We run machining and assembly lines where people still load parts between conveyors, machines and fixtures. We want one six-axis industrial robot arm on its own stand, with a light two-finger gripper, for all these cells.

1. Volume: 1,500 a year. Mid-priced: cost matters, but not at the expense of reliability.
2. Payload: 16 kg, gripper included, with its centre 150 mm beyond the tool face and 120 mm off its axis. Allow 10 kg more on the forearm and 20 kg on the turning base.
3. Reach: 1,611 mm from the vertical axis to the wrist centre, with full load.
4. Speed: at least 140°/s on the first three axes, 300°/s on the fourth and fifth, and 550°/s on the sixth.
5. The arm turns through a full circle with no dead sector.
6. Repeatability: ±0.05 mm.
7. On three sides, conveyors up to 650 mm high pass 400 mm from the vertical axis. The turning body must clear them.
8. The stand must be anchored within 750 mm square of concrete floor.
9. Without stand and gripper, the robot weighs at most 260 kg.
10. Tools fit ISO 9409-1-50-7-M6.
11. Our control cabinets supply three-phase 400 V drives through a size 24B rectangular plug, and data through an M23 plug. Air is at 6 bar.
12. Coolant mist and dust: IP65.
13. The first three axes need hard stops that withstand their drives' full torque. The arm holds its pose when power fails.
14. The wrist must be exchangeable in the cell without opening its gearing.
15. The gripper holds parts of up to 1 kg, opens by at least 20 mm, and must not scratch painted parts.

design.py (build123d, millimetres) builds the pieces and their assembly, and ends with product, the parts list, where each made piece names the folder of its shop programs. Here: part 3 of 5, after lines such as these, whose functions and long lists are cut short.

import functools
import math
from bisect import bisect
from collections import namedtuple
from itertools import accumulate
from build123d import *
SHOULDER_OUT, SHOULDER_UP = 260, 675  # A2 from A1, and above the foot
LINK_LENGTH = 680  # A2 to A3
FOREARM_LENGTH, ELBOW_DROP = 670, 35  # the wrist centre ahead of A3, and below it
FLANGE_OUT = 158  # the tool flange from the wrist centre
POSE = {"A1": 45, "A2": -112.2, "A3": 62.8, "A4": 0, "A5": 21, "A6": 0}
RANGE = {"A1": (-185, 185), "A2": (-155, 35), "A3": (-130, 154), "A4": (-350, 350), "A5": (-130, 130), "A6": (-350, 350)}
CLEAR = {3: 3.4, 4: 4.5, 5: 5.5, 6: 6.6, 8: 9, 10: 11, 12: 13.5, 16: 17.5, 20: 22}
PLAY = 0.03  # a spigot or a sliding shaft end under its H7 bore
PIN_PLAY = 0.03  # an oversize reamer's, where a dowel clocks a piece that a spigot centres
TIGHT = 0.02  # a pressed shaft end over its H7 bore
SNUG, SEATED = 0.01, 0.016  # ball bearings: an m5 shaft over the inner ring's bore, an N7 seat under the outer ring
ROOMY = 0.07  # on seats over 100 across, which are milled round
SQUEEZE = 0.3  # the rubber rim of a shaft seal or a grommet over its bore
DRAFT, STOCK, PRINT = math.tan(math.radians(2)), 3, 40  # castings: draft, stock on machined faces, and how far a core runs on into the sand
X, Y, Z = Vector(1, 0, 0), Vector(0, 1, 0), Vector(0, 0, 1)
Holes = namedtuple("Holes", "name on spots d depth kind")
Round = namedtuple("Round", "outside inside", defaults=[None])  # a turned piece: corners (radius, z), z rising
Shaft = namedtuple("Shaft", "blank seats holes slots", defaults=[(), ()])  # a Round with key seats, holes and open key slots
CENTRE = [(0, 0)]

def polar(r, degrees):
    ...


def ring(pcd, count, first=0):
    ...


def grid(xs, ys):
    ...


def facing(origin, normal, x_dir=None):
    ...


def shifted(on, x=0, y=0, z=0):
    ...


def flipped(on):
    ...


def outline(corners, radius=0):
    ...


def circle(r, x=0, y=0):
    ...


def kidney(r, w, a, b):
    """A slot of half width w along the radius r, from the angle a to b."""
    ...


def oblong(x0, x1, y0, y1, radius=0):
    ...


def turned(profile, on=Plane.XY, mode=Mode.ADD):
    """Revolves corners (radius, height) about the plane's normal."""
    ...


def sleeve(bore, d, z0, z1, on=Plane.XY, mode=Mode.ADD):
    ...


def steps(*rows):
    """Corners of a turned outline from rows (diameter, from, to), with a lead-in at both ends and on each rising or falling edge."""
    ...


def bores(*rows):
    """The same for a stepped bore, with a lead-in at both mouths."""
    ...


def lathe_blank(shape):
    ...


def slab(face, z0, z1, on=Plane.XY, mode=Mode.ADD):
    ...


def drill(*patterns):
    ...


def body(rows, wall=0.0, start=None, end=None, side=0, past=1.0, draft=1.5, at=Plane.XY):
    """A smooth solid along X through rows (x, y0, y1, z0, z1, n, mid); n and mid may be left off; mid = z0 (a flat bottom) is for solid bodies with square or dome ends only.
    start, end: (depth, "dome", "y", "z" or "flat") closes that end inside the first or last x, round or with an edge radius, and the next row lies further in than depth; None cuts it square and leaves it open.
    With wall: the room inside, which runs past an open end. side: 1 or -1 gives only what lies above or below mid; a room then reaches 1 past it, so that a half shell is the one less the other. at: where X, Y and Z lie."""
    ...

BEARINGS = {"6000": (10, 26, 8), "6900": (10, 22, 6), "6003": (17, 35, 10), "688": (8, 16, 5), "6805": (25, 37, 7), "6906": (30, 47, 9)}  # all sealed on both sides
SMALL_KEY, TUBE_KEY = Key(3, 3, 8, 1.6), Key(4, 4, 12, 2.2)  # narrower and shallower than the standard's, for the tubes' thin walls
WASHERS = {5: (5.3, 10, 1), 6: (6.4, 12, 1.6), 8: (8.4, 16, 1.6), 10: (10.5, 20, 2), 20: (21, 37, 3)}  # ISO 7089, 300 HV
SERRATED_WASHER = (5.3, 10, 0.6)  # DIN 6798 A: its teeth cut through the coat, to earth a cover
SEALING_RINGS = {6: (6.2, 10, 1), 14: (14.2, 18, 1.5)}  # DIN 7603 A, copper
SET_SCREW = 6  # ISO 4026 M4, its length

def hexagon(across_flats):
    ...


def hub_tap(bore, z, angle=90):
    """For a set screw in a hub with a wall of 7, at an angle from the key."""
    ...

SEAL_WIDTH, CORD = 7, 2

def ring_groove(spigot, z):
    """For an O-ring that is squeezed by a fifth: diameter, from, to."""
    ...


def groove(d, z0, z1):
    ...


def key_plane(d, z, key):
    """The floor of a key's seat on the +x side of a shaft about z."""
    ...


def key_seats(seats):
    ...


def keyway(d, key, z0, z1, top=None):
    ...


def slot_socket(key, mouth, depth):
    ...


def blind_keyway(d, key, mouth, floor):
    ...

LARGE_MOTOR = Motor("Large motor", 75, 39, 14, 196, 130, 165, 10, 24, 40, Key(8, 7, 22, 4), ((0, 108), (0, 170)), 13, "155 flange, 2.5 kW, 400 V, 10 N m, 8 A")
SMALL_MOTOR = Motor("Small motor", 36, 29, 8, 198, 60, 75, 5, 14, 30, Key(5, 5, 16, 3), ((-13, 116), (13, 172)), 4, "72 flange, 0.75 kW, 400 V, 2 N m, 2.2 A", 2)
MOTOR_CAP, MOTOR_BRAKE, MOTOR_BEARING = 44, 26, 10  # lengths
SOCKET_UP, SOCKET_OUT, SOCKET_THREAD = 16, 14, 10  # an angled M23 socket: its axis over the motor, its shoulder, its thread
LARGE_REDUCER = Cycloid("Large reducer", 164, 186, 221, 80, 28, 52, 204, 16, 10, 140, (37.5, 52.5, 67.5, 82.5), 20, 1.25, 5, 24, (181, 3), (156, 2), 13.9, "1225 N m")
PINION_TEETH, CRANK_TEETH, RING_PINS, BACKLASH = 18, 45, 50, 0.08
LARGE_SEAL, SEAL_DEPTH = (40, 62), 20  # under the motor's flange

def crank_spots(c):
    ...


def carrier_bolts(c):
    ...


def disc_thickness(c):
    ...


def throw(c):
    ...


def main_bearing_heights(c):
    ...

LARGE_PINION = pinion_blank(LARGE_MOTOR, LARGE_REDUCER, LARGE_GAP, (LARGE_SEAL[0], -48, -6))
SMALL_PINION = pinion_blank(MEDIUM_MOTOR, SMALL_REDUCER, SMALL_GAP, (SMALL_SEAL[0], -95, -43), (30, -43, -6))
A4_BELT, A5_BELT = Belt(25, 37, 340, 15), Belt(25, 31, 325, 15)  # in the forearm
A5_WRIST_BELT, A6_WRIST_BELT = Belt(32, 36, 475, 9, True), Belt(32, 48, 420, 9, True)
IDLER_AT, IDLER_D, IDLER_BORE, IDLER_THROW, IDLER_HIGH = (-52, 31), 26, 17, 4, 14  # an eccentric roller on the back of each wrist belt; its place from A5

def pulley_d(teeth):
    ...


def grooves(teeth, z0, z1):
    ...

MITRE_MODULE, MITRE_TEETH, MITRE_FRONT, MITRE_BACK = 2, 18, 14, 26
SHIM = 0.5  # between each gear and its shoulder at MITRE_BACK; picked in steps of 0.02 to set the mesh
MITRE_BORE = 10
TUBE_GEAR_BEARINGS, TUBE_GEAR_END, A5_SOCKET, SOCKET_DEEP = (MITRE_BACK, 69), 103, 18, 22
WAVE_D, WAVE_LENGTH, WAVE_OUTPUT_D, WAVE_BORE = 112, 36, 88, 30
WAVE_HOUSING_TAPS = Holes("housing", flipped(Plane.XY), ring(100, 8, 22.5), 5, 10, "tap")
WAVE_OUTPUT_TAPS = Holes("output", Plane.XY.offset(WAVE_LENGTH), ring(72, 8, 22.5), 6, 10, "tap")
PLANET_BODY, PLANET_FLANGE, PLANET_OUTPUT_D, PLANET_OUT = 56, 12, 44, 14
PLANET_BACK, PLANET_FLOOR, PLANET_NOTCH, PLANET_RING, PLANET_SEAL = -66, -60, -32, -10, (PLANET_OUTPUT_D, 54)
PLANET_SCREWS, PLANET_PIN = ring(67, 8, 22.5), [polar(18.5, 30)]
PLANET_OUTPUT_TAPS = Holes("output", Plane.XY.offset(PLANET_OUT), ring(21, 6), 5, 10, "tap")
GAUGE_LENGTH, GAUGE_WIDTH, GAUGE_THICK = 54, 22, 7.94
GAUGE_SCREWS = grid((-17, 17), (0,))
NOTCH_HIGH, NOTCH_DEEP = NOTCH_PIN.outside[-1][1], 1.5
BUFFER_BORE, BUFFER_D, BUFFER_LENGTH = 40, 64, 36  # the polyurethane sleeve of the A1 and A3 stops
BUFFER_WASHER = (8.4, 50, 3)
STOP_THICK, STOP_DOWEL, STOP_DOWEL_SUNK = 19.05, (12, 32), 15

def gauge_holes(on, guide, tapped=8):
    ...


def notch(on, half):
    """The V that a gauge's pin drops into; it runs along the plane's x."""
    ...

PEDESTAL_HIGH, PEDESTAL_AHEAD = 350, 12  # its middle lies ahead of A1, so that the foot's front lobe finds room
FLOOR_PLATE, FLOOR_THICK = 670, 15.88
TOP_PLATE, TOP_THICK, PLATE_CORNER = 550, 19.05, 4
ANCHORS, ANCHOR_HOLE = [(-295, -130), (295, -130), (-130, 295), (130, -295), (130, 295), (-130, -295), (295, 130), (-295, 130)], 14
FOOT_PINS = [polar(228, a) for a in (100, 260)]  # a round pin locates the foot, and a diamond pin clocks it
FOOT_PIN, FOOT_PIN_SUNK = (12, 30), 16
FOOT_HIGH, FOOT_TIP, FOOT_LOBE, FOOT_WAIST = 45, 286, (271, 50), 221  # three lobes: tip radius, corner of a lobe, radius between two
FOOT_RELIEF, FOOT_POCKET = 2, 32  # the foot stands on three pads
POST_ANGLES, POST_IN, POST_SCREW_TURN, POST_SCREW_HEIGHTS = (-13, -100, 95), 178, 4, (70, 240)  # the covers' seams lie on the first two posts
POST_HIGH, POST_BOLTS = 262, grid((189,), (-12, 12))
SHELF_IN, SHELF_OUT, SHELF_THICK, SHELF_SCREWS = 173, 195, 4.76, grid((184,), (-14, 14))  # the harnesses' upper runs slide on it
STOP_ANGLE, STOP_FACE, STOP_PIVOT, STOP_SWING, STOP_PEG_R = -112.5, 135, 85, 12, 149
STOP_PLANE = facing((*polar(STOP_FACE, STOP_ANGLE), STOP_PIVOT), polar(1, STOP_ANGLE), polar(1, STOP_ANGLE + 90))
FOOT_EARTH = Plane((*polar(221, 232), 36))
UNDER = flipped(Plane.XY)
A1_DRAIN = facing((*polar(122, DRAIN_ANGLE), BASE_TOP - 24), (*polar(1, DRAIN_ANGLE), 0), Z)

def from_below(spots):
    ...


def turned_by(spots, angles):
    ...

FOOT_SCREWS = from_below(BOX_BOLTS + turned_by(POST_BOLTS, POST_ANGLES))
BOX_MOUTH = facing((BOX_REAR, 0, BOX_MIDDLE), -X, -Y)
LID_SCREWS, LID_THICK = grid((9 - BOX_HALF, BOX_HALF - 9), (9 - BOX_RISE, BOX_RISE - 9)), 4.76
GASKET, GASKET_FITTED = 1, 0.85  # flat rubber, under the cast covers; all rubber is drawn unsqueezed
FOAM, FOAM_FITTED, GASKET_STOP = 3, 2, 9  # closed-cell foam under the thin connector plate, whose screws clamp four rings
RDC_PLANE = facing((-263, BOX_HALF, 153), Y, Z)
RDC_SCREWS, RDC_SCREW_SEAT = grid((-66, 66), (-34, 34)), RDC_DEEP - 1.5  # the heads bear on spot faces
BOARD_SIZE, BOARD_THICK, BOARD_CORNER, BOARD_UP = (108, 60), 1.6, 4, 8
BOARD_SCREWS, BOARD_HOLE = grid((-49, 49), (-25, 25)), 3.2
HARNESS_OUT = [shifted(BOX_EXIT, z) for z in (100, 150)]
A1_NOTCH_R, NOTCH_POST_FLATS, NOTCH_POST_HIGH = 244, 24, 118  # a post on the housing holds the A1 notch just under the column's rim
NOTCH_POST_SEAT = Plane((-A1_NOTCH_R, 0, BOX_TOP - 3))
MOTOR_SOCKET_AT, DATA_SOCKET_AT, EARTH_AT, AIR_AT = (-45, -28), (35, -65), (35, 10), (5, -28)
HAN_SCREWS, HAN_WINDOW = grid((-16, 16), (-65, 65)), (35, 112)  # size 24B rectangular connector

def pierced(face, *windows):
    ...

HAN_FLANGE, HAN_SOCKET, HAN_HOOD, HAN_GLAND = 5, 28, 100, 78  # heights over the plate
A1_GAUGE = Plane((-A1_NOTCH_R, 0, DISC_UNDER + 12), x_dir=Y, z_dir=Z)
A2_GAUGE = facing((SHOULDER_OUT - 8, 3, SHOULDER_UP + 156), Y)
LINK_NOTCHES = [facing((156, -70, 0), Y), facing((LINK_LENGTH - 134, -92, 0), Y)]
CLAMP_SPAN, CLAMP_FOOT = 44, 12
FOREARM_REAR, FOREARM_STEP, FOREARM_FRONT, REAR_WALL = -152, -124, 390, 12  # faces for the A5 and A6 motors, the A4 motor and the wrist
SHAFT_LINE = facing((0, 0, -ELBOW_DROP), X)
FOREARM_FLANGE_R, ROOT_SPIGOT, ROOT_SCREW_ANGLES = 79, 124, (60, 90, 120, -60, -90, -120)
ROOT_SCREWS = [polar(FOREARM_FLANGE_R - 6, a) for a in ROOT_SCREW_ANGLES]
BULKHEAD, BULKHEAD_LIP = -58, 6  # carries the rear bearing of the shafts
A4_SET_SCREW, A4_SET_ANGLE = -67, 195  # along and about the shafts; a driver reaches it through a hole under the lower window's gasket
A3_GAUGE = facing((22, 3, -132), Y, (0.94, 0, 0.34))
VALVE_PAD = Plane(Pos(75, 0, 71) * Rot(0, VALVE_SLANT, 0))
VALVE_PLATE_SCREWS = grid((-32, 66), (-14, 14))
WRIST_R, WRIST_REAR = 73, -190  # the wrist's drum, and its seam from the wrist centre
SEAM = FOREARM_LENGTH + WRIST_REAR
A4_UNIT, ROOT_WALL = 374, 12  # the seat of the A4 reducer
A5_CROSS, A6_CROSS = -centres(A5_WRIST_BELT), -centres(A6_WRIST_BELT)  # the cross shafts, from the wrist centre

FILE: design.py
A5_APEX, A6_APEX = FOREARM_LENGTH + A5_CROSS, FOREARM_LENGTH + A6_CROSS
A5_GEAR, A6_GEAR, A5_TOE = A5_APEX - MITRE_BACK, A6_APEX - MITRE_BACK, A5_APEX - MITRE_FRONT  # the shoulders behind the driving mitre gears, and the front of the first
GEAR_ROOM_FLOOR = 556
MOTOR_PULLEY_END, MOTOR_PULLEY_LENGTH, BELT_OUT = 32, 28, 22.5  # from a wrist motor's flange
MOTOR_PULLEY_TAP = hub_tap(SMALL_MOTOR.shaft, MOTOR_PULLEY_LENGTH - 4.5)
# The wrist is an exchange unit. Its three inputs run in bearings of their own, and slide onto the keyed ends of the forearm's shafts.
A4_MOUTH, A5_MOUTH, A6_PLUG = 335, A5_APEX - TUBE_GEAR_END, A5_TOE - 23
END_FLOAT = 0.5
A4_END, A5_END, A6_END = A4_MOUTH + SOCKET_DEEP - END_FLOAT, A5_MOUTH + SOCKET_DEEP - END_FLOAT, A6_PLUG - END_FLOAT

A4_TUBE = Shaft(Round(steps((WAVE_BORE + SNUG, -73, BULKHEAD + 9), (31.75, BULKHEAD + 9, A4_MOUTH - 2), (WAVE_BORE - PLAY, A4_MOUTH - 2, A4_END)), [(11.115, -73), (11.115, A4_END)]),
                [(WAVE_BORE, -65.5, TUBE_KEY), (WAVE_BORE, A4_MOUTH + 10, TUBE_KEY)])
A5_TUBE = Shaft(Round(steps((17 + SNUG, -99, -74), (19.05, -74, A5_MOUTH - 2), (A5_SOCKET - PLAY, A5_MOUTH - 2, A5_END)), [(5.775, -99), (5.775, A5_END)]),
                [(17, -92, SMALL_KEY), (A5_SOCKET, A5_MOUTH + 10, SMALL_KEY)])
COUPLING_PIN, SLEEVE_PIN = -111, A6_END - 7
A6_ROD = Shaft(Round(steps((10 - PLAY, -122, -102), (10.4, -102, A6_END - 15), (10 - PLAY, A6_END - 15, A6_END))), [],
               [Holes("cross pin", facing((0, 5, z), Y), CENTRE, 3, 12, "ream") for z in (COUPLING_PIN, SLEEVE_PIN)])
ROD_SLEEVE = Shaft(Round(steps((16, A6_END - 14, A6_PLUG + 15)), bores((10, A6_END - 14, A6_END), (8, A6_END, A6_PLUG + 15))), [],
                   [Holes("cross pin", facing((0, 8, SLEEVE_PIN), Y), CENTRE, 3, 18, "ream")], [(SMALL_KEY, A6_PLUG + 15, 13)])
A4_INPUT_BEARING, A4_INPUT_END = A4_UNIT - BEARINGS["6906"][2], A4_UNIT + 30
A4_INPUT = Shaft(Round(steps((41, A4_MOUTH, A4_INPUT_BEARING - 4), (35, A4_INPUT_BEARING - 4, A4_INPUT_BEARING), (WAVE_BORE + SNUG, A4_INPUT_BEARING, A4_INPUT_END)),
                       bores((WAVE_BORE, A4_MOUTH, A4_MOUTH + SOCKET_DEEP), (22, A4_MOUTH + SOCKET_DEEP, A4_INPUT_END))),
                 [(WAVE_BORE, A4_UNIT + 10, TUBE_KEY)], slots=[(TUBE_KEY, A4_MOUTH, 19)])
A6_INPUT_BEARINGS = (A5_TOE - 5, GEAR_ROOM_FLOOR + 1)  # one on each side of the gear
A6_INPUT_SHAFT = Shaft(Round(steps((8 - PLAY, A6_PLUG, A6_INPUT_BEARINGS[0]), (8 + SNUG, A6_INPUT_BEARINGS[0], A5_TOE), (10, A5_TOE, A5_TOE + 3), (12.7, A5_TOE + 3, A6_GEAR),
                                   (MITRE_BORE + TIGHT, A6_GEAR, A6_INPUT_BEARINGS[1]), (8 + SNUG, A6_INPUT_BEARINGS[1], A6_INPUT_BEARINGS[1] + 5.5))),
                       [(8, A6_PLUG + 9, SMALL_KEY), (MITRE_BORE, A6_GEAR + 6, SMALL_KEY)])
COUPLING = Round(steps((24, -146, -102)), bores((SMALL_MOTOR.shaft, -146, -122), (10, -122, -102)))
COUPLING_HOLE = Holes("cross pin", facing((0, 12, COUPLING_PIN), Y), CENTRE, 3, 26, "ream")

# blank, teeth, where they begin and end, keyed bore, its key, and set screws
Pulley = namedtuple("Pulley", "blank teeth z0 z1 bore key keyed taps", defaults=[()])
A4_SHAFT_PULLEY = Pulley(Round(steps((pulley_d(A4_BELT.driven), -110, -93), (44, -93, -61), (35, -61, BULKHEAD)), bores((35 - SEATED, -110, -74), (WAVE_BORE, -74, BULKHEAD))),
                         A4_BELT.driven, -110, -93, WAVE_BORE, TUBE_KEY, (-74, BULKHEAD), [hub_tap(WAVE_BORE, A4_SET_SCREW, A4_SET_ANGLE)])
A5_SHAFT_PULLEY = Pulley(Round(steps((pulley_d(A5_BELT.driven), -138, -121), (31, -121, -86), (22.5, -86, -84)), bores((26, -138, -99), (17, -99, -84))),
                         A5_BELT.driven, -138, -121, 17, SMALL_KEY, (-99, -84), [hub_tap(17, -92.5)])


def make_shaft(shaft):
    with BuildPart() as piece:
        lathe_blank(shaft.blank)
        key_seats(shaft.seats)
        drill(*shaft.holes)
        for slot in shaft.slots:
            slot_socket(*slot)
    return piece.part


def make_pulley(p, top=None):
    with BuildPart() as pulley:
        lathe_blank(p.blank)
        grooves(p.teeth, p.z0, p.z1)
        keyway(p.bore, p.key, *p.keyed, top)
        drill(*p.taps)
    return pulley.part


def make_coupling():
    with BuildPart() as coupling:
        lathe_blank(COUPLING)
        blind_keyway(SMALL_MOTOR.shaft, SMALL_MOTOR.key, COUPLING.inside[0][1], COUPLING.inside[2][1])
        drill(COUPLING_HOLE)
    return coupling.part


# ---------------------------------------------------------------- wrist

ROOT_REAR, ROOT_SCREW_SEAT, HUB_FLANGE = A4_UNIT - ROOT_WALL, FOREARM_FRONT + 8, 14
HUB_SEAL, HUB_SEAL_SEAT = (100, 120), SEAM - HUB_FLANGE - 2 - SEAL_WIDTH
ROOT_BLANK = Round(steps((ROOT_SPIGOT - PLAY, ROOT_REAR, FOREARM_FRONT), (2 * FOREARM_FLANGE_R, FOREARM_FRONT, ROOT_SCREW_SEAT), (2 * WRIST_R, ROOT_SCREW_SEAT, SEAM - 1)),
                   bores((42, ROOT_REAR, A4_INPUT_BEARING), (47 - SEATED, A4_INPUT_BEARING, A4_UNIT), (WAVE_D, A4_UNIT, HUB_SEAL_SEAT), (HUB_SEAL[1], HUB_SEAL_SEAT, HUB_SEAL_SEAT + SEAL_WIDTH),
                         (130, HUB_SEAL_SEAT + SEAL_WIDTH, SEAM - 1)))
A4_GAUGE, ROOT_FLAT = facing((67, 0, 420), X), 26
ROOT_FLUTES = Holes("flutes over the root screws", Plane.XY.offset(SEAM - 1), [polar(WRIST_R + 2.5, a) for a in ROOT_SCREW_ANGLES], 16, SEAM - 1 - ROOT_SCREW_SEAT, "flat")

ROOT_HOLES = [Holes("root screws", UNDER.offset(-FOREARM_FRONT), ROOT_SCREWS, CLEAR[6], 8.5, "drill"),
              Holes("reducer screws", UNDER.offset(-ROOT_REAR), WAVE_HOUSING_TAPS.spots, CLEAR[5], ROOT_WALL + 1, "drill"), *gauge_holes(A4_GAUGE, 12)]


def make_wrist_root():
    with BuildPart() as root:
        lathe_blank(ROOT_BLANK)
        slab(oblong(-40, 40, -ROOT_FLAT / 2, ROOT_FLAT / 2), 0, 10, A4_GAUGE, Mode.SUBTRACT)
        drill(ROOT_FLUTES, *ROOT_HOLES)
    return root.part


HUB_SEAT, HUB_SPIGOT, HUB_FACE, HUB_RING = A4_UNIT + WAVE_LENGTH, 100, SEAM + 8, SEAM + 4
BODY_SCREWS, BODY_PIN = [polar(58, s * a) for a in (22.5, 67.5, 112.5) for s in (1, -1)], [(58, 0)]
HUB_BEARINGS = [A5_APEX - z - BEARINGS["6805"][2] for z in TUBE_GEAR_BEARINGS]  # front, rear
HUB_BLANK = Round(steps((HUB_SEAL[0], HUB_SEAT - 2.5, SEAM - HUB_FLANGE), (128, SEAM - HUB_FLANGE, SEAM), (HUB_SPIGOT - PLAY, SEAM, HUB_FACE), (43, HUB_FACE, A5_GEAR)),
                  bores((WAVE_OUTPUT_D, HUB_SEAT - 2.5, HUB_SEAT), (38, HUB_SEAT, HUB_BEARINGS[1]), (37 - SEATED, HUB_BEARINGS[1], HUB_BEARINGS[1] + 7), (33, HUB_BEARINGS[1] + 7, HUB_BEARINGS[0]),
                        (37 - SEATED, HUB_BEARINGS[0], A5_GEAR)))
HUB_HOLES = [Holes("heads of the hub screws", Plane.XY.offset(HUB_FACE), WAVE_OUTPUT_TAPS.spots, 11, HUB_FACE - HUB_SEAT - 47, "flat"),
             Holes("hub screws", Plane.XY.offset(HUB_SEAT + 47), WAVE_OUTPUT_TAPS.spots, CLEAR[6], 48, "drill"),
             Holes("body screws", Plane.XY.offset(SEAM), BODY_SCREWS, 6, HUB_FLANGE + 2.5, "tap"), Holes("body pin", Plane.XY.offset(SEAM), BODY_PIN, 6, 8, "ream")]
HUB_NOTCH = facing((44, 0, A4_GAUGE.origin.Z), X, Z)  # the notch pin is sunk, to pass the seal
HUB_NOTCH_HOLES = [Holes("the notch pin's head", HUB_NOTCH.offset(6), CENTRE, 16, 6, "flat"), Holes("notch pin", HUB_NOTCH, CENTRE, 8, 11, "ream")]


def make_wrist_hub():
    with BuildPart() as hub:
        lathe_blank(HUB_BLANK)
        groove(*ring_groove(HUB_SPIGOT, HUB_RING))
        drill(*HUB_HOLES, *HUB_NOTCH_HOLES)
    return hub.part


# The belt case lies on the right. CHEEK looks out of it: its height is -y.
CHEEK = Plane.XZ
CHEEK_IN, CHEEK_OUT, CHEEK_R, CHEEK_RIM = 42, 84, 67, 7
A5_UNIT, BELT_FLOOR, CARTRIDGE_FLOOR, A5_SCREW_SEAT = 58, 69, 57, 64
A5_BELT_LINE, A6_BELT_LINE = 75.5, 89.5
COVER_SCREWS = [*grid((WRIST_REAR + 5,), (-42, 42)), *grid(((A5_CROSS + A6_CROSS) / 2,), (-41.5, 41.5)), *grid((0,), (5 - CHEEK_R, CHEEK_R - 5))]
CARTRIDGE_D, CARTRIDGE_FLANGE, CARTRIDGE_SCREWS = 40, 5, grid((-10, 10), (-24, 24))
CARTRIDGE_WELL = (A5_CROSS - 29, A6_CROSS + 25, -33, 33, 8)
WRIST_AXIS = facing((0, 0, 0), X)
WRIST_FLANK = [(-82, 8), (-92, 24), (-135, 81)]  # the swing housing comes down to it
A5_BUFFERS = [facing((-104, 0, s * 39.907), (57, 0, s * 43), Y) for s in (1, -1)]
A5_GAUGE = shifted(CHEEK, -60.5, 0, BELT_FLOOR)
BODY_R, BODY_SCREW_SEAT, BODY_FACE = 69, WRIST_REAR + 25, flipped(WRIST_AXIS).offset(-WRIST_REAR)
BODY_FILLER = Plane((-154, 0, BODY_R - 5))
IDLER_SCREW = [(IDLER_AT[0] - IDLER_THROW, IDLER_AT[1])]


def filler_holes(on, way):
    """A sunk grease plug, and its way into the gear room."""
    return [Holes("the grease plug's seat", on.offset(5), CENTRE, 20, 5, "flat"), Holes("grease way", on, CENTRE, 10, way, "drill"), Holes("grease plug", on, CENTRE, 14, 13, "tap")]


BODY_HOLES = [
    Holes("hub spigot", BODY_FACE, CENTRE, HUB_SPIGOT, HUB_FACE - SEAM + 1, "seat"), Holes("gear room", BODY_FACE, CENTRE, 44, GEAR_ROOM_FLOOR - SEAM, "flat"),
    Holes("A6 input's bearing", BODY_FACE.offset(SEAM - GEAR_ROOM_FLOOR), CENTRE, BEARINGS["688"][1] - SEATED, 8, "ream"),
    Holes("body screws", BODY_FACE, BODY_SCREWS, CLEAR[6], 26, "drill"), Holes("body pin", BODY_FACE, BODY_PIN, 6, 9, "ream"),
    Holes("heads of the body screws", WRIST_AXIS.offset(-106), BODY_SCREWS, 11, -106 - BODY_SCREW_SEAT, "flat"),
    Holes("reducer seat", flipped(CHEEK).offset(-CHEEK_IN), CENTRE, WAVE_D + ROOMY, A5_UNIT - CHEEK_IN, "bore"),
    Holes("A5 input's bearing", flipped(CHEEK).offset(-A5_UNIT), CENTRE, BEARINGS["6906"][1] - SEATED, BEARINGS["6906"][2], "bore"),
    Holes("cartridges", CHEEK.offset(CARTRIDGE_FLOOR), grid((A5_CROSS, A6_CROSS), (0,)), CARTRIDGE_D, CARTRIDGE_FLOOR - 11.5, "seat"),
    *[Holes("cartridge screws", shifted(CHEEK, x, 0, CARTRIDGE_FLOOR), CARTRIDGE_SCREWS, 4, 9, "tap") for x in (A5_CROSS, A6_CROSS)],
    Holes("reducer input", CHEEK.offset(BELT_FLOOR), CENTRE, 42, 12, "flat"), Holes("reducer screws", CHEEK.offset(A5_SCREW_SEAT), WAVE_HOUSING_TAPS.spots, CLEAR[5], 7, "drill"),
    Holes("heads of the reducer screws", CHEEK.offset(BELT_FLOOR), WAVE_HOUSING_TAPS.spots, 10, BELT_FLOOR - A5_SCREW_SEAT, "flat"),
    Holes("idlers", CHEEK.offset(BELT_FLOOR), IDLER_SCREW, 6, 14, "tap"), *gauge_holes(A5_GAUGE, BELT_FLOOR - CHEEK_IN + 1, 10),
    Holes("cover screws", CHEEK.offset(CHEEK_OUT), COVER_SCREWS, 4, 10, "tap"), *filler_holes(BODY_FILLER, 22)]
BUFFER_HOLES = [Holes("buffer", on, CENTRE, 4, 8, "tap") for on in A5_BUFFERS]


def cheek_outline(inset=0):
    """The belt case from the side: a round end about A5, a waist, and a square root."""
    r, rear, waist, root = CHEEK_R - inset, WRIST_REAR + inset, 46 - inset, 47 - inset
    edges = [Edge.make_three_point_arc(polar(r, -105), (r, 0), polar(r, 105)), Edge.make_line((rear, root), (rear, -root))]
    for s in (1, -1):
        edges += [Edge.make_tangent_arc((-145, s * waist), (1, 0), polar(r, s * 105)), Edge.make_line((-145, s * waist), (rear, s * root))]
    return Face(Wire(edges))


def belt_room(inset=0):
    """The opening of the belt case, with a land round each cover screw."""
    room = cheek_outline(CHEEK_RIM + inset).cut(*[circle(6 + inset, *p) for p in COVER_SCREWS]).face()
    corners = [v for v in room.vertices() if any(abs((Vector(v) - Vector(p)).length - 6 - inset) < 1e-3 for p in COVER_SCREWS)
               and cheek_outline(CHEEK_RIM + inset).outer_wire().distance_to(v) < 1e-3]
    return room.fillet_2d(5, corners)


@functools.cache
def wrist_skin(stock=0):
    with BuildPart(mode=Mode.PRIVATE) as swing_way:
        slab(outline([*[(x, -z) for x, z in WRIST_FLANK[::-1]], *WRIST_FLANK, (80, 81), (80, -81)]), -80, 50, CHEEK)
        slab(outline([(-CHEEK_IN - 0.1, 0), (-CHEEK_IN - 2, 80), (90, 80), (90, -80), (-CHEEK_IN - 2, -80)]), WRIST_REAR, 90, Plane.YZ, Mode.INTERSECT)
    with BuildPart() as wrist:
        slab(cheek_outline(), CHEEK_IN, CHEEK_OUT + stock, CHEEK)
        if stock:
            slab(oblong(WRIST_REAR - stock, WRIST_REAR, -47, 47), CHEEK_IN, CHEEK_OUT + stock, CHEEK)
        turned([(0, WRIST_REAR - stock), (BODY_R, WRIST_REAR - stock), (BODY_R, -132), (BODY_R - 3, -124), (54, -113), (48, -100), (45, -82), (0, -82)], WRIST_AXIS)
        add(swing_way.part, mode=Mode.SUBTRACT)
    return wrist.part


def wrist_room():
    with BuildPart() as room:  # round the A5 mitre gears
        turned([(0, WRIST_REAR - 70), (46, WRIST_REAR - 70), (46, -146), (34, -132), (0, -130)], WRIST_AXIS)
        slab(outline([(-24, 0), (-22, 60), (-60, 60), (-60, -60), (-22, -60)]), WRIST_REAR - 70, -120, Plane.YZ, Mode.SUBTRACT)
    return room.part


def make_wrist_body():
    with BuildPart() as wrist:
        add(wrist_skin())
        add(wrist_room(), mode=Mode.SUBTRACT)
        slab(belt_room(), BELT_FLOOR, CHEEK_OUT, CHEEK, Mode.SUBTRACT)
        slab(oblong(*CARTRIDGE_WELL), CARTRIDGE_FLOOR, BELT_FLOOR, CHEEK, Mode.SUBTRACT)
        drill(*BODY_HOLES, *BUFFER_HOLES)
    return wrist.part


COVER_HIGH, COVER_WALL, COVER_SEAT = 23, 4, 12
COVER_PORT = Holes("over the A5 gauge", Plane((A5_GAUGE.origin.X, 0, COVER_HIGH)), CENTRE, 25, COVER_WALL + 1, "flat")
COVER_HOLES = [Holes("screws", UNDER, COVER_SCREWS, CLEAR[4], COVER_HIGH + 1, "drill"), Holes("heads", Plane.XY.offset(COVER_HIGH), COVER_SCREWS, 11, COVER_HIGH - COVER_SEAT, "flat")]


def cover_skin(stock=0):
    with BuildPart() as cover:
        loft([Plane.XY.offset(z) * cheek_outline(inset) for z, inset in ((-stock, 0), (COVER_HIGH - 3, 0.5), (COVER_HIGH, 3))], ruled=True)
    return cover.part


def cover_room():
    with BuildPart() as room:
        loft([Plane.XY.offset(z) * belt_room(inset) for z, inset in ((-PRINT / 2, 0.6), (-STOCK, 0), (COVER_HIGH - COVER_WALL, 0.6))], ruled=True)
    return room.part


def make_belt_cover():
    with BuildPart() as cover:
        add(cover_skin())
        add(cover_room(), mode=Mode.SUBTRACT)
        drill(*COVER_HOLES, COVER_PORT)
    return cover.part


def make_blanking_plug():
    r = COVER_PORT.d / 2 + SQUEEZE
    with BuildPart() as plug:
        turned([(0, -6), (r - 1, -6), (r, -5), (r, 0), (r + 3, 0), (r + 2, 2), (0, 2)])
    return plug.part


def make_cover_gasket():
    with BuildPart() as gasket:
        slab(pierced(cheek_outline(), belt_room(), *[circle(CLEAR[4] / 2, *p) for p in COVER_SCREWS]), 0, GASKET)
    return gasket.part


# Pieces on the cross shafts and on A5; z runs from the forearm's axis out through the belt case
CROSS_BEARINGS, CROSS_PULLEY, CROSS_PULLEY_LENGTH = (MITRE_BACK, 54), 69, 27  # the two pulleys' flanges pass 1 apart
CROSS_TOP = CROSS_PULLEY + CROSS_PULLEY_LENGTH
# The end screw clamps gear, bearings, spacers and pulley against the shaft's head.
CROSS_SHAFT = Shaft(Round(steps((15, MITRE_FRONT - 2, MITRE_FRONT), (10 + SNUG, MITRE_FRONT, CROSS_TOP - 0.5))), [(10, 20, SMALL_KEY), (10, 81, SMALL_KEY)],
                    [Holes("end screw", Plane.XY.offset(CROSS_TOP - 0.5), CENTRE, 4, 11, "tap")])
CARTRIDGE_RING = 47
CARTRIDGE_BLANK = Round(steps((CARTRIDGE_D - PLAY, MITRE_BACK, CARTRIDGE_FLOOR), (62, CARTRIDGE_FLOOR, CARTRIDGE_FLOOR + CARTRIDGE_FLANGE), (32, CARTRIDGE_FLOOR + CARTRIDGE_FLANGE, 66)),
                        bores((26 - SEATED, MITRE_BACK, MITRE_BACK + 8), (22, MITRE_BACK + 8, CROSS_BEARINGS[1]), (26 - SEATED, CROSS_BEARINGS[1], 66)))
CARTRIDGE_FLATS = 42
CARTRIDGE_HOLES = Holes("screws", Plane.XY.offset(CARTRIDGE_FLOOR + CARTRIDGE_FLANGE), CARTRIDGE_SCREWS, CLEAR[4], 6, "drill")
SPINDLE_BEARINGS = (39, 75)  # in the A5 pulley, on both sides of its own bearing in the wrist body
A5_WRIST_PULLEY = Pulley(Round(steps((WAVE_BORE + SNUG, SPINDLE_BEARINGS[0], A5_UNIT + 9), (35, A5_UNIT + 9, 70), (pulley_d(A5_WRIST_BELT.driven), 70, 81)),
                               bores((22 - SEATED, SPINDLE_BEARINGS[0], SPINDLE_BEARINGS[0] + 6), (18, SPINDLE_BEARINGS[0] + 6, SPINDLE_BEARINGS[1]), (22 - SEATED, SPINDLE_BEARINGS[1], 81))),
                         A5_WRIST_BELT.driven, 70, 81, WAVE_BORE, TUBE_KEY, 51.5)
A6_PULLEY_FLOOR = 92
A6_WRIST_PULLEY = Pulley(Round(steps((13.5, 81, 84), (pulley_d(A6_WRIST_BELT.driven), 84, 95)), bores((10, 81, A6_PULLEY_FLOOR), (64, A6_PULLEY_FLOOR, 95))),
                         A6_WRIST_BELT.driven, 84, 95, 10, SMALL_KEY, (81, A6_PULLEY_FLOOR))
A6_KEYWAY_TOP = 7  # the keyway runs right out through the thin collar that bears on the inner ring
PULLEY_SLOT_R, PULLEY_SLOT_WIDE, PULLEY_SLOT_TURN = 22, 12.7, 25  # two lightening slots
PULLER_HOLES = Holes("puller", Plane.XY.offset(A6_PULLEY_FLOOR), ring(2 * PULLEY_SLOT_R, 2), 6, 9, "drill")
A6_SPINDLE = Shaft(Round(steps((10 + SNUG, -MITRE_BACK - 8, -MITRE_FRONT), (12, -MITRE_FRONT, SPINDLE_BEARINGS[0]), (10 - SNUG, SPINDLE_BEARINGS[0], A6_PULLEY_FLOOR - 0.5))),
                   [(10, -20, SMALL_KEY), (10, 86.2, SMALL_KEY)], [Holes("end screw", Plane.XY.offset(A6_PULLEY_FLOOR - 0.5), CENTRE, 4, 11, "tap")])
SPACERS = {"Spacer": (10.1, 14, 7), "Long spacer": (10.1, 14, 20), "Spindle spacer": (10.1, 13, 30)}
SHIMS = {"Shim": (10.1, 14, SHIM), "Large shim": (25.1, 28, SHIM)}


def make_cartridge():
    with BuildPart() as cartridge:
        lathe_blank(CARTRIDGE_BLANK)
        slab(oblong(-CARTRIDGE_FLATS / 2, CARTRIDGE_FLATS / 2, -40, 40), 0, 80, mode=Mode.INTERSECT)
        groove(*ring_groove(CARTRIDGE_D, CARTRIDGE_RING))
        drill(CARTRIDGE_HOLES)
    return cartridge.part


def make_a5_wrist_pulley():
    p = A5_WRIST_PULLEY
    with BuildPart() as pulley:  # its shank is keyed into the wave generator
        lathe_blank(p.blank)
        grooves(p.teeth, p.z0, p.z1)
        key_seats([(p.bore, p.keyed, p.key)])
    return pulley.part


def pulley_slots():
    return [kidney(PULLEY_SLOT_R, PULLEY_SLOT_WIDE / 2, a - PULLEY_SLOT_TURN, a + PULLEY_SLOT_TURN) for a in (90, 270)]


def make_a6_wrist_pulley():
    with BuildPart() as pulley:
        add(make_pulley(A6_WRIST_PULLEY, A6_KEYWAY_TOP))
        for slot in pulley_slots():
            slab(slot, -10, 0, PULLER_HOLES.on, Mode.SUBTRACT)
        drill(PULLER_HOLES)
    return pulley.part


SWING_R, SWING_IN, SWING_OUT, SWING_NOSE = 63, -40, 70, 128
SWING_CROWN_R, SWING_NOSE_R, CAP_RECESS = 46.5, 39.5, 85
SWING_SEAT, SWING_SCREW_SEAT, CAP_SEAT = WAVE_LENGTH - A5_UNIT, -5, 60
SWING_SIDE = facing((0, 0, 0), Y)
# along, right, left, half height, fullness
SWING_ROWS = [(x, right, left, -h, h, n) for x, right, left, h, n in (
    (0, -38, 56, 61, 3), (30, -38, 55, 58, 2.8), (60, -38.5, 49, 50, 2.3), (85, -39, 42, 43, 2), *[(x, -SWING_NOSE_R, SWING_NOSE_R, SWING_NOSE_R, 2) for x in (110, 136)])]
SWING_SCREWS = [p for p in WAVE_OUTPUT_TAPS.spots if p[0] < 30]  # the two in front give way to the A6 gear
CAP_SCREWS = ring(70, 8)
CAP_SPIGOT, CAP_RING = 54, CAP_SEAT - 3
A6_GAUGE = facing((SWING_NOSE + PLANET_NOTCH, 46, 0), Y, Z)
A5_NOTCH = facing((A5_GAUGE.origin.X, SWING_IN, 0), -Y)
SWING_FILLER = facing((5 - SWING_R, 12, 0), -X)
SWING_HOLES = [
    Holes("room for the reducer", flipped(SWING_SIDE).offset(-SWING_IN), CENTRE, WAVE_D + 2, SWING_SEAT - SWING_IN - 2, "flat"),
    Holes("reducer output", flipped(SWING_SIDE).offset(2 - SWING_SEAT), CENTRE, WAVE_OUTPUT_D, 2, "seat"),
    Holes("cap recess", SWING_SIDE.offset(SWING_OUT), CENTRE, CAP_RECESS, SWING_OUT - CAP_SEAT, "flat"), Holes("cap spigot", SWING_SIDE.offset(CAP_SEAT), CENTRE, CAP_SPIGOT, 8, "seat"),
    Holes("heads of the output screws", SWING_SIDE.offset(CAP_SEAT), SWING_SCREWS, 11, CAP_SEAT - SWING_SCREW_SEAT, "flat"),
    Holes("output screws", flipped(SWING_SIDE).offset(-SWING_SEAT), SWING_SCREWS, CLEAR[6], 18, "drill"),
    Holes("cap screws", SWING_SIDE.offset(CAP_SEAT), CAP_SCREWS, 4, 10, "tap"), *gauge_holes(A6_GAUGE, 20), *filler_holes(SWING_FILLER, 35),
    Holes("gear passage", WRIST_AXIS.offset(SWING_NOSE), CENTRE, 40, SWING_NOSE - 10, "flat"), Holes("gearbox seat", WRIST_AXIS.offset(SWING_NOSE), CENTRE, PLANET_BODY, 2 - PLANET_BACK, "seat"),
    Holes("gearbox screws", WRIST_AXIS.offset(SWING_NOSE), PLANET_SCREWS, 4, 10, "tap")]


@functools.cache
def swing_skin(stock=0):
    with BuildPart() as swing:
        add(body(SWING_ROWS))
        split(bisect_by=Plane.YZ.offset(SWING_NOSE + stock), keep=Keep.BOTTOM)
        crown = Edge.make_three_point_arc((-SWING_R, 30), (-59.5, 49), (-48, 65))
        rest = Wire.make_polygon([(-48, 65), (-SWING_CROWN_R, SWING_OUT + stock), (0, SWING_OUT + stock), (0, SWING_IN - stock), (-SWING_R, SWING_IN - stock), (-SWING_R, 30)], close=False)
        revolve(Face(Wire([crown, *rest.edges()])), Axis.Y)
        slab(outline([(-28, -11), (0, -13), (28, -11), (28, 11), (0, 13), (-28, 11)]), -24, stock, A6_GAUGE)
    return swing.part


def swing_room():
    with BuildPart() as room:
        sleeve(0, 50, SWING_IN - 35, SWING_OUT + 35, SWING_SIDE)
        sleeve(0, 34, 0, SWING_NOSE + 35, WRIST_AXIS)
    return room.part


def make_swing_housing():
    with BuildPart() as swing:
        add(swing_skin())
        add(swing_room(), mode=Mode.SUBTRACT)
        drill(*SWING_HOLES)
        notch(A5_NOTCH, 5)
    return swing.part


CAP_BLANK = Round(steps((36, MITRE_BACK, CAP_SEAT - 6), (CAP_SPIGOT - PLAY, CAP_SEAT - 6, CAP_SEAT), (84, CAP_SEAT, CAP_SEAT + 4), (56, CAP_SEAT + 4, SWING_OUT + 1)),
                  bores((26 - SEATED, MITRE_BACK, MITRE_BACK + 8), (22, MITRE_BACK + 8, CAP_SEAT), (0, CAP_SEAT, SWING_OUT + 1)))
CAP_HOLES = Holes("screws", Plane.XY.offset(CAP_SEAT + 4), CAP_SCREWS, CLEAR[4], 5, "drill")


def make_swing_cap():
    with BuildPart() as cap:
        lathe_blank(CAP_BLANK)
        groove(*ring_groove(CAP_SPIGOT, CAP_RING))
        drill(CAP_HOLES)
    return cap.part


# Tool flange to ISO 9409-1-50-7-M6; z is measured from the wrist centre.
FLANGE_D, FLANGE_BORE, FLANGE_PCD = 63, 31.5, 50
FLANGE_SEAT, FLANGE_FLOOR = SWING_NOSE + PLANET_OUT, FLANGE_OUT - 11
FLANGE_BLANK = Round(steps((FLANGE_D - PLAY, FLANGE_SEAT - 1.5, FLANGE_OUT)),
                     bores((PLANET_OUTPUT_D, FLANGE_SEAT - 1.5, FLANGE_SEAT), (11, FLANGE_SEAT, FLANGE_FLOOR), (FLANGE_BORE, FLANGE_FLOOR, FLANGE_OUT)))
FLANGE_HOLES = [Holes("tool screws", Plane.XY.offset(FLANGE_OUT), ring(FLANGE_PCD, 8)[1:], 6, 10, "tap"), Holes("tool pin", Plane.XY.offset(FLANGE_OUT), ring(FLANGE_PCD, 1), 6, 6, "ream"),
                Holes("output screws", Plane.XY.offset(FLANGE_FLOOR), PLANET_OUTPUT_TAPS.spots, CLEAR[5], 5.5, "drill")]
FLANGE_PIN_HOLE = Holes("output's dowel", UNDER.offset(-FLANGE_SEAT), from_below(PLANET_PIN), 4 + PIN_PLAY, 4.5, "pin")


def make_tool_flange():
    with BuildPart() as flange:
        lathe_blank(FLANGE_BLANK)
        drill(*FLANGE_HOLES, FLANGE_PIN_HOLE)
    return flange.part


# ---------------------------------------------------------------- gripper and valves

ADAPTER_FLANGE, ADAPTER_HIGH, ADAPTER_SLANT = 8, 49, 35  # the adapter stands on the flange's face
ADAPTER_BLANK = Round(steps((FLANGE_BORE - PLAY, -4, 0), (FLANGE_D, 0, ADAPTER_FLANGE), (38, ADAPTER_FLANGE, ADAPTER_HIGH + 15)))
GRIPPER_PLANE = Plane((0, 0, ADAPTER_HIGH), x_dir=X, z_dir=(0, -math.sin(math.radians(ADAPTER_SLANT)), math.cos(math.radians(ADAPTER_SLANT))))
GRIPPER_SCREWS, GRIPPER_THICK = grid((-10, 10), (0,)), 30
SENSOR_TAP, SENSOR_LENGTH = Holes("jaw sensor", facing((54, 8, GRIPPER_THICK / 2), -Y), CENTRE, 8, 5, "flat"), 20  # it looks into the guide, at the back of the open jaw
ADAPTER_SCREWS = ring(FLANGE_PCD, 4, 45)
ADAPTER_HOLES = [Holes("screws", UNDER, ADAPTER_SCREWS, CLEAR[6], 9, "drill"), Holes("pin", UNDER, ring(FLANGE_PCD, 1), 6 + PIN_PLAY, 10, "ream"),
                 Holes("gripper", GRIPPER_PLANE, GRIPPER_SCREWS, 5, 12, "tap")]
JAW_OUT, JAW_TOP, JAW_STROKE = 50, 40, 12  # open
FINGER_SEAT, FINGER_BORE = 20, 13
FINGER_BLANK = Round(steps((25.4, 0, 90)), bores((CLEAR[6], 0, FINGER_SEAT), (FINGER_BORE, FINGER_SEAT, 90)))
JAW_TAP = Holes("finger", facing((0, JAW_TOP, 0), Y), CENTRE, 6, 12, "tap")


def make_tool_adapter():
    with BuildPart() as adapter:
        lathe_blank(ADAPTER_BLANK)
        split(bisect_by=GRIPPER_PLANE, keep=Keep.BOTTOM)
        drill(*ADAPTER_HOLES)
    return adapter.part


def make_gripper_body():
    """It lies on its back on z = 0, with the jaws toward +y."""
    with BuildPart() as gripper:
        slab(oblong(-38, 38, -58, 10, 4), 0, GRIPPER_THICK)
        slab(oblong(-64, 64, 8, 24, 2), 2, GRIPPER_THICK - 2)
        for s in (1, -1):  # the jaws' guides
            x0, x1 = s * (JAW_OUT - JAW_STROKE - 10), s * (JAW_OUT + 10)
            slab(oblong(x0, x1, 12.95, 19.05), 6.95, GRIPPER_THICK - 6.95, mode=Mode.SUBTRACT)
            slab(oblong(x0, x1, 18, 25), 10.95, GRIPPER_THICK - 10.95, mode=Mode.SUBTRACT)
        sleeve(0, 24, 56, 66, facing((0, 0, GRIPPER_THICK / 2), -Y))  # the hose's fitting
        drill(Holes("screws", Plane.XY.offset(GRIPPER_THICK), GRIPPER_SCREWS, CLEAR[5], GRIPPER_THICK, "flat"), SENSOR_TAP)
    return gripper.part


def make_jaw_sensor():
    with BuildPart() as sensor:
        turned([(0, -4), (4, -4), (4, SENSOR_LENGTH - 3), (2.5, SENSOR_LENGTH), (0, SENSOR_LENGTH)])
        slab(hexagon(10), 0, 3)
    return sensor.part


def make_gripper_jaw():
    with BuildPart() as jaw:
        half = [(13, 8), (19, 8), (19, 4), (24.5, 4), (24.5, 12), (JAW_TOP, 12)]
        slab(outline(half + [(y, -z) for y, z in half[::-1]]), -10, 10, Plane.YZ)
        drill(JAW_TAP)
    return jaw.part


def make_finger():
    with BuildPart() as finger:
        lathe_blank(FINGER_BLANK)
    return finger.part


VALVE_PLATE, VALVE_PLATE_THICK = (-240, 108, -36, 36, 8), 6.35
# What stands on the plate, each on two screws across it: where along the plate, the screws' distance, the height under their heads.
VALVE_UNITS = {"Hose clamp": (90, CLAMP_SPAN, CLAMP_FOOT), "Valve block": (17, 56, 12), "Pressure regulator": (-76, 56, 12), "Sensor box": (-208, 56, 12)}
VALVE_PLATE_HOLES = [Holes("units", Plane.XY.offset(VALVE_PLATE_THICK), [(x, s * span / 2) for x, span, _ in VALVE_UNITS.values() for s in (1, -1)], 4, 9, "tap")]
HOSE_D, HOSE_UP = 20, 24


def valve_plate_outline():
    return pierced(oblong(*VALVE_PLATE), *[circle(CLEAR[6] / 2, *p) for p in VALVE_PLATE_SCREWS])


def make_valve_plate():
    with BuildPart() as plate:
        slab(valve_plate_outline(), 0, VALVE_PLATE_THICK)
        drill(*VALVE_PLATE_HOLES)
    return plate.part


def unit_foot(name, length):
    _, span, high = VALVE_UNITS[name]
    slab(pierced(oblong(-length / 2, length / 2, -span / 2 - 6, span / 2 + 6, 3), *[circle(CLEAR[4] / 2, 0, s * span / 2) for s in (1, -1)]), 0, high)


def make_hose_clamp(d):
    with BuildPart() as clamp:
        unit_foot("Hose clamp", 28)
        slab(oblong(-18, 18, 2, HOSE_UP + 18, 8), -14, 14, Plane.YZ)
        sleeve(0, d, -14, 14, facing((0, 0, HOSE_UP), X), Mode.SUBTRACT)
    return clamp.part


def make_valve_block():
    with BuildPart() as block:  # two 5/2 valves with their coils on a manifold
        unit_foot("Valve block", 80)
        for s in (1, -1):
            slab(oblong(-12, 38, s, s * 21, 2), 12, 38)
            slab(oblong(-38, -14, s * 2, s * 20, 3), 12, 46)
            for x in (2, 24):
                sleeve(0, 10, 38, 45, Plane((x, s * 11, 0)))
    return block.part


def make_pressure_regulator():
    with BuildPart() as regulator:
        unit_foot("Pressure regulator", 40)
        slab(oblong(-18, 18, -20, 20, 4), 12, 56)
        turned([(0, -36), (13, -36), (15, -18), (17, 18), (17, 32), (14, 36), (0, 36)], facing((0, 0, 36), X))
    return regulator.part


def make_sensor_box():
    with BuildPart() as box:
        unit_foot("Sensor box", 44)
        slab(oblong(-26, 26, -20, 20, 3), 12, 44)
        for x in (-16, 0, 16):
            sleeve(0, 11, 44, 53, Plane((x, 0, 0)))
    return box.part


# ---------------------------------------------------------------- frames of the links

PEDESTAL = Pos(-PEDESTAL_AHEAD, 0, 0) * Rot(0, 0, 180)
BASE = Pos(0, 0, PEDESTAL_HIGH) * Rot(0, 0, 180)
COLUMN = BASE * Rot(0, 0, -POSE["A1"])
LINK = COLUMN * Pos(SHOULDER_OUT, 0, SHOULDER_UP) * Rot(0, POSE["A2"], 0)
FOREARM = LINK * Pos(LINK_LENGTH, 0, 0) * Rot(0, POSE["A3"], 0)
WRIST = FOREARM * Pos(FOREARM_LENGTH, 0, -ELBOW_DROP) * Rot(POSE["A4"], 0, 0)
SWING = WRIST * Rot(0, POSE["A5"], 0)
FLANGE = SWING * Rot(POSE["A6"], 0, 0) * WRIST_AXIS.location
SHAFTS = FOREARM * SHAFT_LINE.location
BELT_CASE = WRIST * CHEEK.location
GRIPPER = FLANGE * Pos(0, 0, FLANGE_OUT) * GRIPPER_PLANE.location
VALVES = FOREARM * VALVE_PAD.offset(VALVE_PLATE_THICK).location
LID = BASE * BOX_MOUTH.offset(FOAM_FITTED + LID_THICK).location
RDC = BASE * RDC_PLANE.location
OVER = Rot(180, 0, 0)
CASE_SENSE = {"A1": 1, "A2": 1, "A3": -1}  # how a reducer's case turns against its carrier, seen from the motor
GAUGE_REACH = {"A1": A1_GAUGE.origin.Z - NOTCH_POST_SEAT.origin.Z - NOTCH_POST_HIGH - NOTCH_HIGH, "A2": A2_GAUGE.origin.Y - LINK_NOTCHES[0].origin.Y - NOTCH_HIGH,
               "A3": A3_GAUGE.origin.Y - LINK_NOTCHES[1].origin.Y - NOTCH_HIGH, "A4": A4_GAUGE.origin.X - HUB_NOTCH.origin.X - NOTCH_HIGH,
               "A5": BELT_FLOOR + SWING_IN, "A6": A6_GAUGE.origin.Y - PLANET_OUTPUT_D / 2}


def up(z):
    return Pos(0, 0, z)


def point(frame, x=0, y=0, z=0):
    return [round(v, 4) for v in (frame * Pos(x, y, z)).position]


def way(frame, direction=Z):
    return [round(v, 7) for v in ((frame * Pos(direction)).position - frame.position).normalized()]


# ---------------------------------------------------------------- copies, joints and order of assembly

PLACES, STANDARD, BODIES, JOINS, JOINTS, COUPLES, LEADS = {}, {}, {"base": []}, [], [], [], {}


def place(piece, on, *frames):
    """Sets copies of a piece on a body, and gives their names."""
    known = PLACES.setdefault(piece, [])
    names = [f"{piece}-{len(known) + k + 1}" for k in range(len(frames))]
    known += frames
    BODIES.setdefault(on, []).extend(names)
    return names


def put(names, frame, travel, direction=Z):
    return {"put": names, "from": way(frame, direction), "travel": travel}


def fit(piece, on, frame, travel, direction=Z, pressed=None):
    """One copy and its step; pressed names the copy that it is pressed on or into."""
    names = place(piece, on, frame)
    if pressed:
        JOINS.append([names[0], pressed, "press"])
    return put(names, frame, travel, direction)


def group(name, inner, frame, travel, direction=Z):
    return [{"group": name, "steps": inner}, put(["@" + name], frame, travel, direction)]


def last(piece):
    return f"{piece}-{len(PLACES[piece])}"


def screws(d, length, on, frame, spots=CENTRE):
    # Grade 12.9 at reducers, stops and the flange, 8.8 elsewhere; all go in with thread locker
    name = f"Screw M{d}x{length}"
    STANDARD[name] = {"bought": f"ISO4762 M{d}x{length}"}
    return put(place(name, on, *[frame * Pos(x, y) for x, y in spots]), frame, length + 2)


def key(size, on, frame, d, z):
    return fit("Small key" if size is SMALL_KEY else "Tube key", on, frame * key_plane(d, z, size).location, size.high + 1)


def hinge(name, on, moves, frame, direction=Z, **more):
    JOINTS.append({"name": name, "type": "hinge", "on": on, "moves": moves, "at": point(frame), "axis": way(frame, direction), **more})


def robot_axis(name, on, moves, frame, direction=Z):
    hinge(name, on, moves, frame, direction, range=[round(end - POSE[name], 1) for end in RANGE[name]])


def couple(follows, drive, between, **how):
    COUPLES.append({"follows": follows, "drive": drive, "between": between, **how})


def bearing(size, frame, shaft, seat, travel, direction=Z):
    """shaft and seat: the body, and the copy that the ring is pressed on or into."""
    names = place(f"Bearing {size} inner ring", shaft[0], frame) + place(f"Bearing {size} outer ring", seat[0], frame)
    JOINS.extend([name, holder, "press"] for name, (_, holder) in zip(names, (shaft, seat)) if holder)
    return put(names, frame, travel, direction)


def motor(axis, m, on, frame, shaft, turn):
    """A servo motor as it comes; shaft is its rotor's frame, and turn sets its two sockets."""
    rotor = f"{axis} rotor"
    names = [name for part in ("housing", "stator", "brake", "resolver", "cap") for name in place(f"{m.name} {part}", on, frame)]
    names += place(f"{m.name} bearing", on, frame * up(3), frame * up(m.length - MOTOR_CAP + 2)) + place(f"{m.name} rotor", rotor, shaft)
    for kind, (y, z) in zip(("Power", "Resolver"), m.sockets):
        socket = frame * facing((m.half, y, z), X).location * Rot(0, 0, turn)
        names += place(f"{m.name} socket", on, socket)
        LEADS[axis, kind] = on, socket * facing((SOCKET_OUT, 0, SOCKET_UP), X).location
    if axis != "A6":  # that rotor lies on A4, and is hinged with its rod
        hinge(rotor, on, rotor, frame)
    return put(names, frame, 60)


def plugs(*axes):
    return [fit(f"{kind} plug", *LEADS[axis, kind], SOCKET_THREAD + 2) for axis in axes for kind in ("Resolver", "Power")]


def motor_screws(m, on, frame):
    size = m.screw, {10: 30, 8: 25, 5: 20}[m.screw], on, frame * up(m.flange), ring(m.pcd, 4, 45)
    return washered(*size) if m.shift else [screws(*size)]


def reducer(axis, c, frame, holder, turner):
    """A cycloidal reducer with its carrier bolted to the holder, the link that the motor is on."""
    # Its oil, and the sealant on its flanges and under its carrier screws, are no pieces
    turn = CASE_SENSE[axis] * POSE[axis]
    names = place(f"{c.name} carrier", holder, frame) + place(f"{c.name} case", turner, frame * Rot(0, 0, turn))
    names += place(f"{c.name} bearing", turner, *[frame * up(z) for z in main_bearing_heights(c)])
    cranks = []
    for k, spot in enumerate(crank_spots(c), 1):
        crank = f"{axis} crank {k}"
        cranks += place(f"{c.name} crank", crank, frame * Pos(spot) * Rot(0, 0, RING_PINS * turn))
        hinge(crank, holder, crank, frame * Pos(*spot, -0.8 * c.length))
    for k, s in ((1, 1), (2, -1)):
        disc, middle = f"{axis} disc {k}", frame * Pos(*polar(s * throw(c), 90 + RING_PINS * turn), (s * disc_thickness(c) - c.length) / 2)
        names += place(f"{c.name} disc", disc, middle if s > 0 else middle * OVER)
        hinge(disc, f"{axis} crank 1", disc, middle * Pos(crank_spots(c)[0]))
    output = names[1] if axis == "A2" else names[0]  # at A1 and A3 the carrier moves with the link
    couple(f"{axis} disc 1", axis, [names[-2], output], ratio=-CASE_SENSE[axis] * RING_PINS, unit=True)
    for k, crank in enumerate(cranks, 1):
        couple(f"{axis} crank {k}", f"{axis} disc 1", [crank, names[-2]], ratio=-1, unit=True)
    couple(f"{axis} disc 2", f"{axis} crank 1", [names[-1], cranks[0]], ratio=-1, unit=True)
    face_ring, case_ring = (f"O ring {bore}x{cord}" for bore, cord in (c.face_ring, c.case_ring))
    unit = [put(names + cranks, frame, 100, -Z), fit(face_ring, holder, frame * up(-0.4 * c.face_ring[1]), 10),
            fit(case_ring, turner, frame * up(-c.seat - 8), 30, -Z)]
    return [*group(f"{axis} reducer", unit, frame, 120, -Z), screws(c.screw, 80 if c is LARGE_REDUCER else 70, holder, frame * up(c.sunk - c.length) * OVER, carrier_bolts(c))]

def main_motor(axis, m, on, seat, clocking, turn):
    """The motor with its pinion, and its screws. A copper ring keeps the oil out of the pinion's bore."""
    frame, shaft = seat * Rot(0, 0, clocking), seat * Rot(0, 0, -CASE_SENSE[axis] * POSE[axis] * RING_PINS * CRANK_TEETH / PINION_TEETH)
    large, rotor = m is LARGE_MOTOR, f"{axis} rotor"
    pinion, blank = ("Large pinion", LARGE_PINION) if large else ("Small pinion", SMALL_PINION)
    seal, tip = [fit("Large shaft seal", on, frame * up(-SEAL_DEPTH), 30, pressed="Column-1")] if large else [], frame * up(blank.outside[0][1]) * OVER
    unit = [motor(axis, m, on, frame, shaft, turn), fit(pinion, rotor, shaft, 50, -Z), fit("Sealing ring 6", rotor, tip, 10), screws(6, 55 if large else 100, rotor, tip * up(SEALING_RINGS[6][2]))]
    couple(rotor, f"{axis} crank 1", [last(pinion), BODIES[f"{axis} crank 1"][0]], ratio=-CRANK_TEETH / PINION_TEETH)
    return [*seal, *group(f"{axis} motor", unit, frame, 380 if axis == "A1" else 140), *motor_screws(m, on, frame)]


def oil_plug(on, frame):
    return [fit("Sealing ring 14", on, frame, 10), fit("Oil plug", on, frame * up(SEALING_RINGS[14][2]), 15)]


def washered(d, length, on, frame, spots=CENTRE, serrated=False):
    name, size = ("Serrated washer", SERRATED_WASHER) if serrated else (f"Washer M{d}", WASHERS[d])
    return [put(place(name, on, *[frame * Pos(x, y) for x, y in spots]), frame, 10), screws(d, length, on, frame * up(size[2]), spots)]


def set_screw(on, frame, tap):
    return fit("Set screw", on, frame * tap.on.offset(SET_SCREW - 7).location, 10)


def gauge(axis, on, frame):
    return [fit("Gauge holder", on, frame, 25), screws(5, 14, on, frame * up(GAUGE_THICK), GAUGE_SCREWS), fit(f"{axis} gauge cartridge", on, frame * up(GAUGE_THICK), GAUGE_REACH[axis] + 12)]


def o_ring(spigot, on, frame, direction):
    return fit(f"O ring {spigot - 3}x{CORD}", on, frame, 70, direction)


def sleeve_buffer(on, frame, pin=None, roller=None):
    """It is pressed on its pin, or turns as the body roller."""
    end = frame * up(BUFFER_LENGTH)
    if roller:
        hinge(roller, on, roller, frame * up(BUFFER_LENGTH / 2))
    return [fit("Stop buffer", roller or on, frame, 40, pressed=pin), fit("Buffer washer", on, end, 10), screws(8, 20, on, end * up(BUFFER_WASHER[2]))]


def stop_dowels(on, frame, spots, casting):
    return [fit("Stop dowel", on, frame * Pos(x, y, -STOP_DOWEL_SUNK), 20, pressed=casting) for x, y in spots]


def belt(name, on, frame, follows, drive, between):
    couple(follows, drive, between, belt=f"{name}-1")
    return {"put": place(name, on, frame), "in_place": "wound"}  # an endless belt is laid slack over the free ends of its pulleys


def pedestal_steps():
    walls = place("Pedestal wall", "base", *[PEDESTAL * up(FLOOR_THICK) * Rot(0, 0, a) for a in (0, 180)])
    JOINS.extend([[*walls, "weld"], *[[wall, plate, "weld"] for wall in walls for plate in ("Floor plate-1", "Top plate-1")]])  # MAG fillet welds, left off under the foot bolts
    return [fit("Floor plate", "base", PEDESTAL, 50), put(walls[:1], PEDESTAL, 50), put(walls[1:], PEDESTAL, 330),
            fit("Top plate", "base", PEDESTAL * up(PEDESTAL_HIGH - TOP_THICK), 50),
            put(place("Floor anchor", "base", *[PEDESTAL * Pos(x, y, FLOOR_THICK) for x, y in ANCHORS]), PEDESTAL, 20),
            *[fit(pin, "base", BASE * Pos(x, y, -FOOT_PIN_SUNK), 30, pressed="Top plate-1") for pin, (x, y) in zip(("Foot pin", "Diamond pin"), FOOT_PINS)]]


def base_steps():
    mouth, lever = BASE * BOX_MOUTH.location, BASE * STOP_PLANE.location
    han, data, shelf = LID * Pos(MOTOR_SOCKET_AT), LID * Pos(DATA_SOCKET_AT), BASE * up(FOOT_HIGH + POST_HIGH)
    housing = [fit("Connector housing", "base", BASE, 50), put(place("Standoff", "base", *[RDC * Pos(p) for p in BOARD_SCREWS]), RDC, 10),
               fit("Resolver board", "base", RDC * up(BOARD_UP), 20), screws(3, 6, "base", RDC * up(BOARD_UP + BOARD_THICK), BOARD_SCREWS),
               fit("Box gasket", "base", RDC, 30), fit("Resolver box", "base", RDC * up(GASKET_FITTED), 50), screws(5, 55, "base", RDC * up(GASKET_FITTED + RDC_SCREW_SEAT), RDC_SCREWS),
               fit("Plate gasket", "base", mouth, 20), put(place("Gasket stop", "base", *[mouth * Pos(p) for p in LID_SCREWS]), mouth, 10),
               fit("Connector plate", "base", mouth * up(FOAM_FITTED), 20), *washered(5, 16, "base", LID, LID_SCREWS, serrated=True),
               fit("Motor cable socket", "base", han, 20), screws(4, 10, "base", han * up(HAN_FLANGE), HAN_SCREWS), fit("Motor cable hood", "base", han, 30),
               fit("Data socket", "base", data, 12), fit("Resolver plug", "base", data * up(8), 14), *washered(6, 12, "base", LID * Pos(EARTH_AT)),
               fit("Air union", "base", LID * Pos(AIR_AT), 20),
               *[fit(name, "base", BASE * on.location, 20, pressed="Connector housing-1") for name, on in zip(("Large grommet", "Small grommet"), HARNESS_OUT)],
               fit("Post stud", "base", BASE * NOTCH_POST_SEAT.offset(15).location, 15), fit("Notch post", "base", BASE * NOTCH_POST_SEAT.location, 20),
               fit("Notch pin", "base", BASE * NOTCH_POST_SEAT.offset(NOTCH_POST_HIGH).location, 15, pressed="Notch post-1")]
    hinge("A1 stop", "base", "stop lever", lever, range=[0, 2 * STOP_SWING], holds_by="load")  # its weight keeps it on the rib that it was last tipped to
    return [fit("Base frame", "base", BASE, 50), *oil_plug("base", BASE * A1_DRAIN.location), *washered(6, 12, "base", BASE * FOOT_EARTH.location),
            fit("Stop lever", "stop lever", lever * up(0.15) * Rot(0, 0, -STOP_SWING), 30), fit("Shoulder screw", "base", lever, 45),
            *group("connector housing", housing, BASE, 300), put(place("Cover post", "base", *[BASE * up(FOOT_HIGH) * Rot(0, 0, a) for a in POST_ANGLES]), BASE, 50),
            screws(8, 25, "base", BASE * up(FOOT_POCKET + 1.5) * OVER, FOOT_SCREWS),
            {"put": place("Harness shelf", "base", shelf), "path": [[0, 0, 10], [15 * v for v in way(lever)], [0, 0, 110]]},
            put(place("Shelf screw", "base", *[shelf * Pos(x, y, SHELF_THICK) for x, y in turned_by(SHELF_SCREWS, POST_ANGLES)]), BASE, 15)]
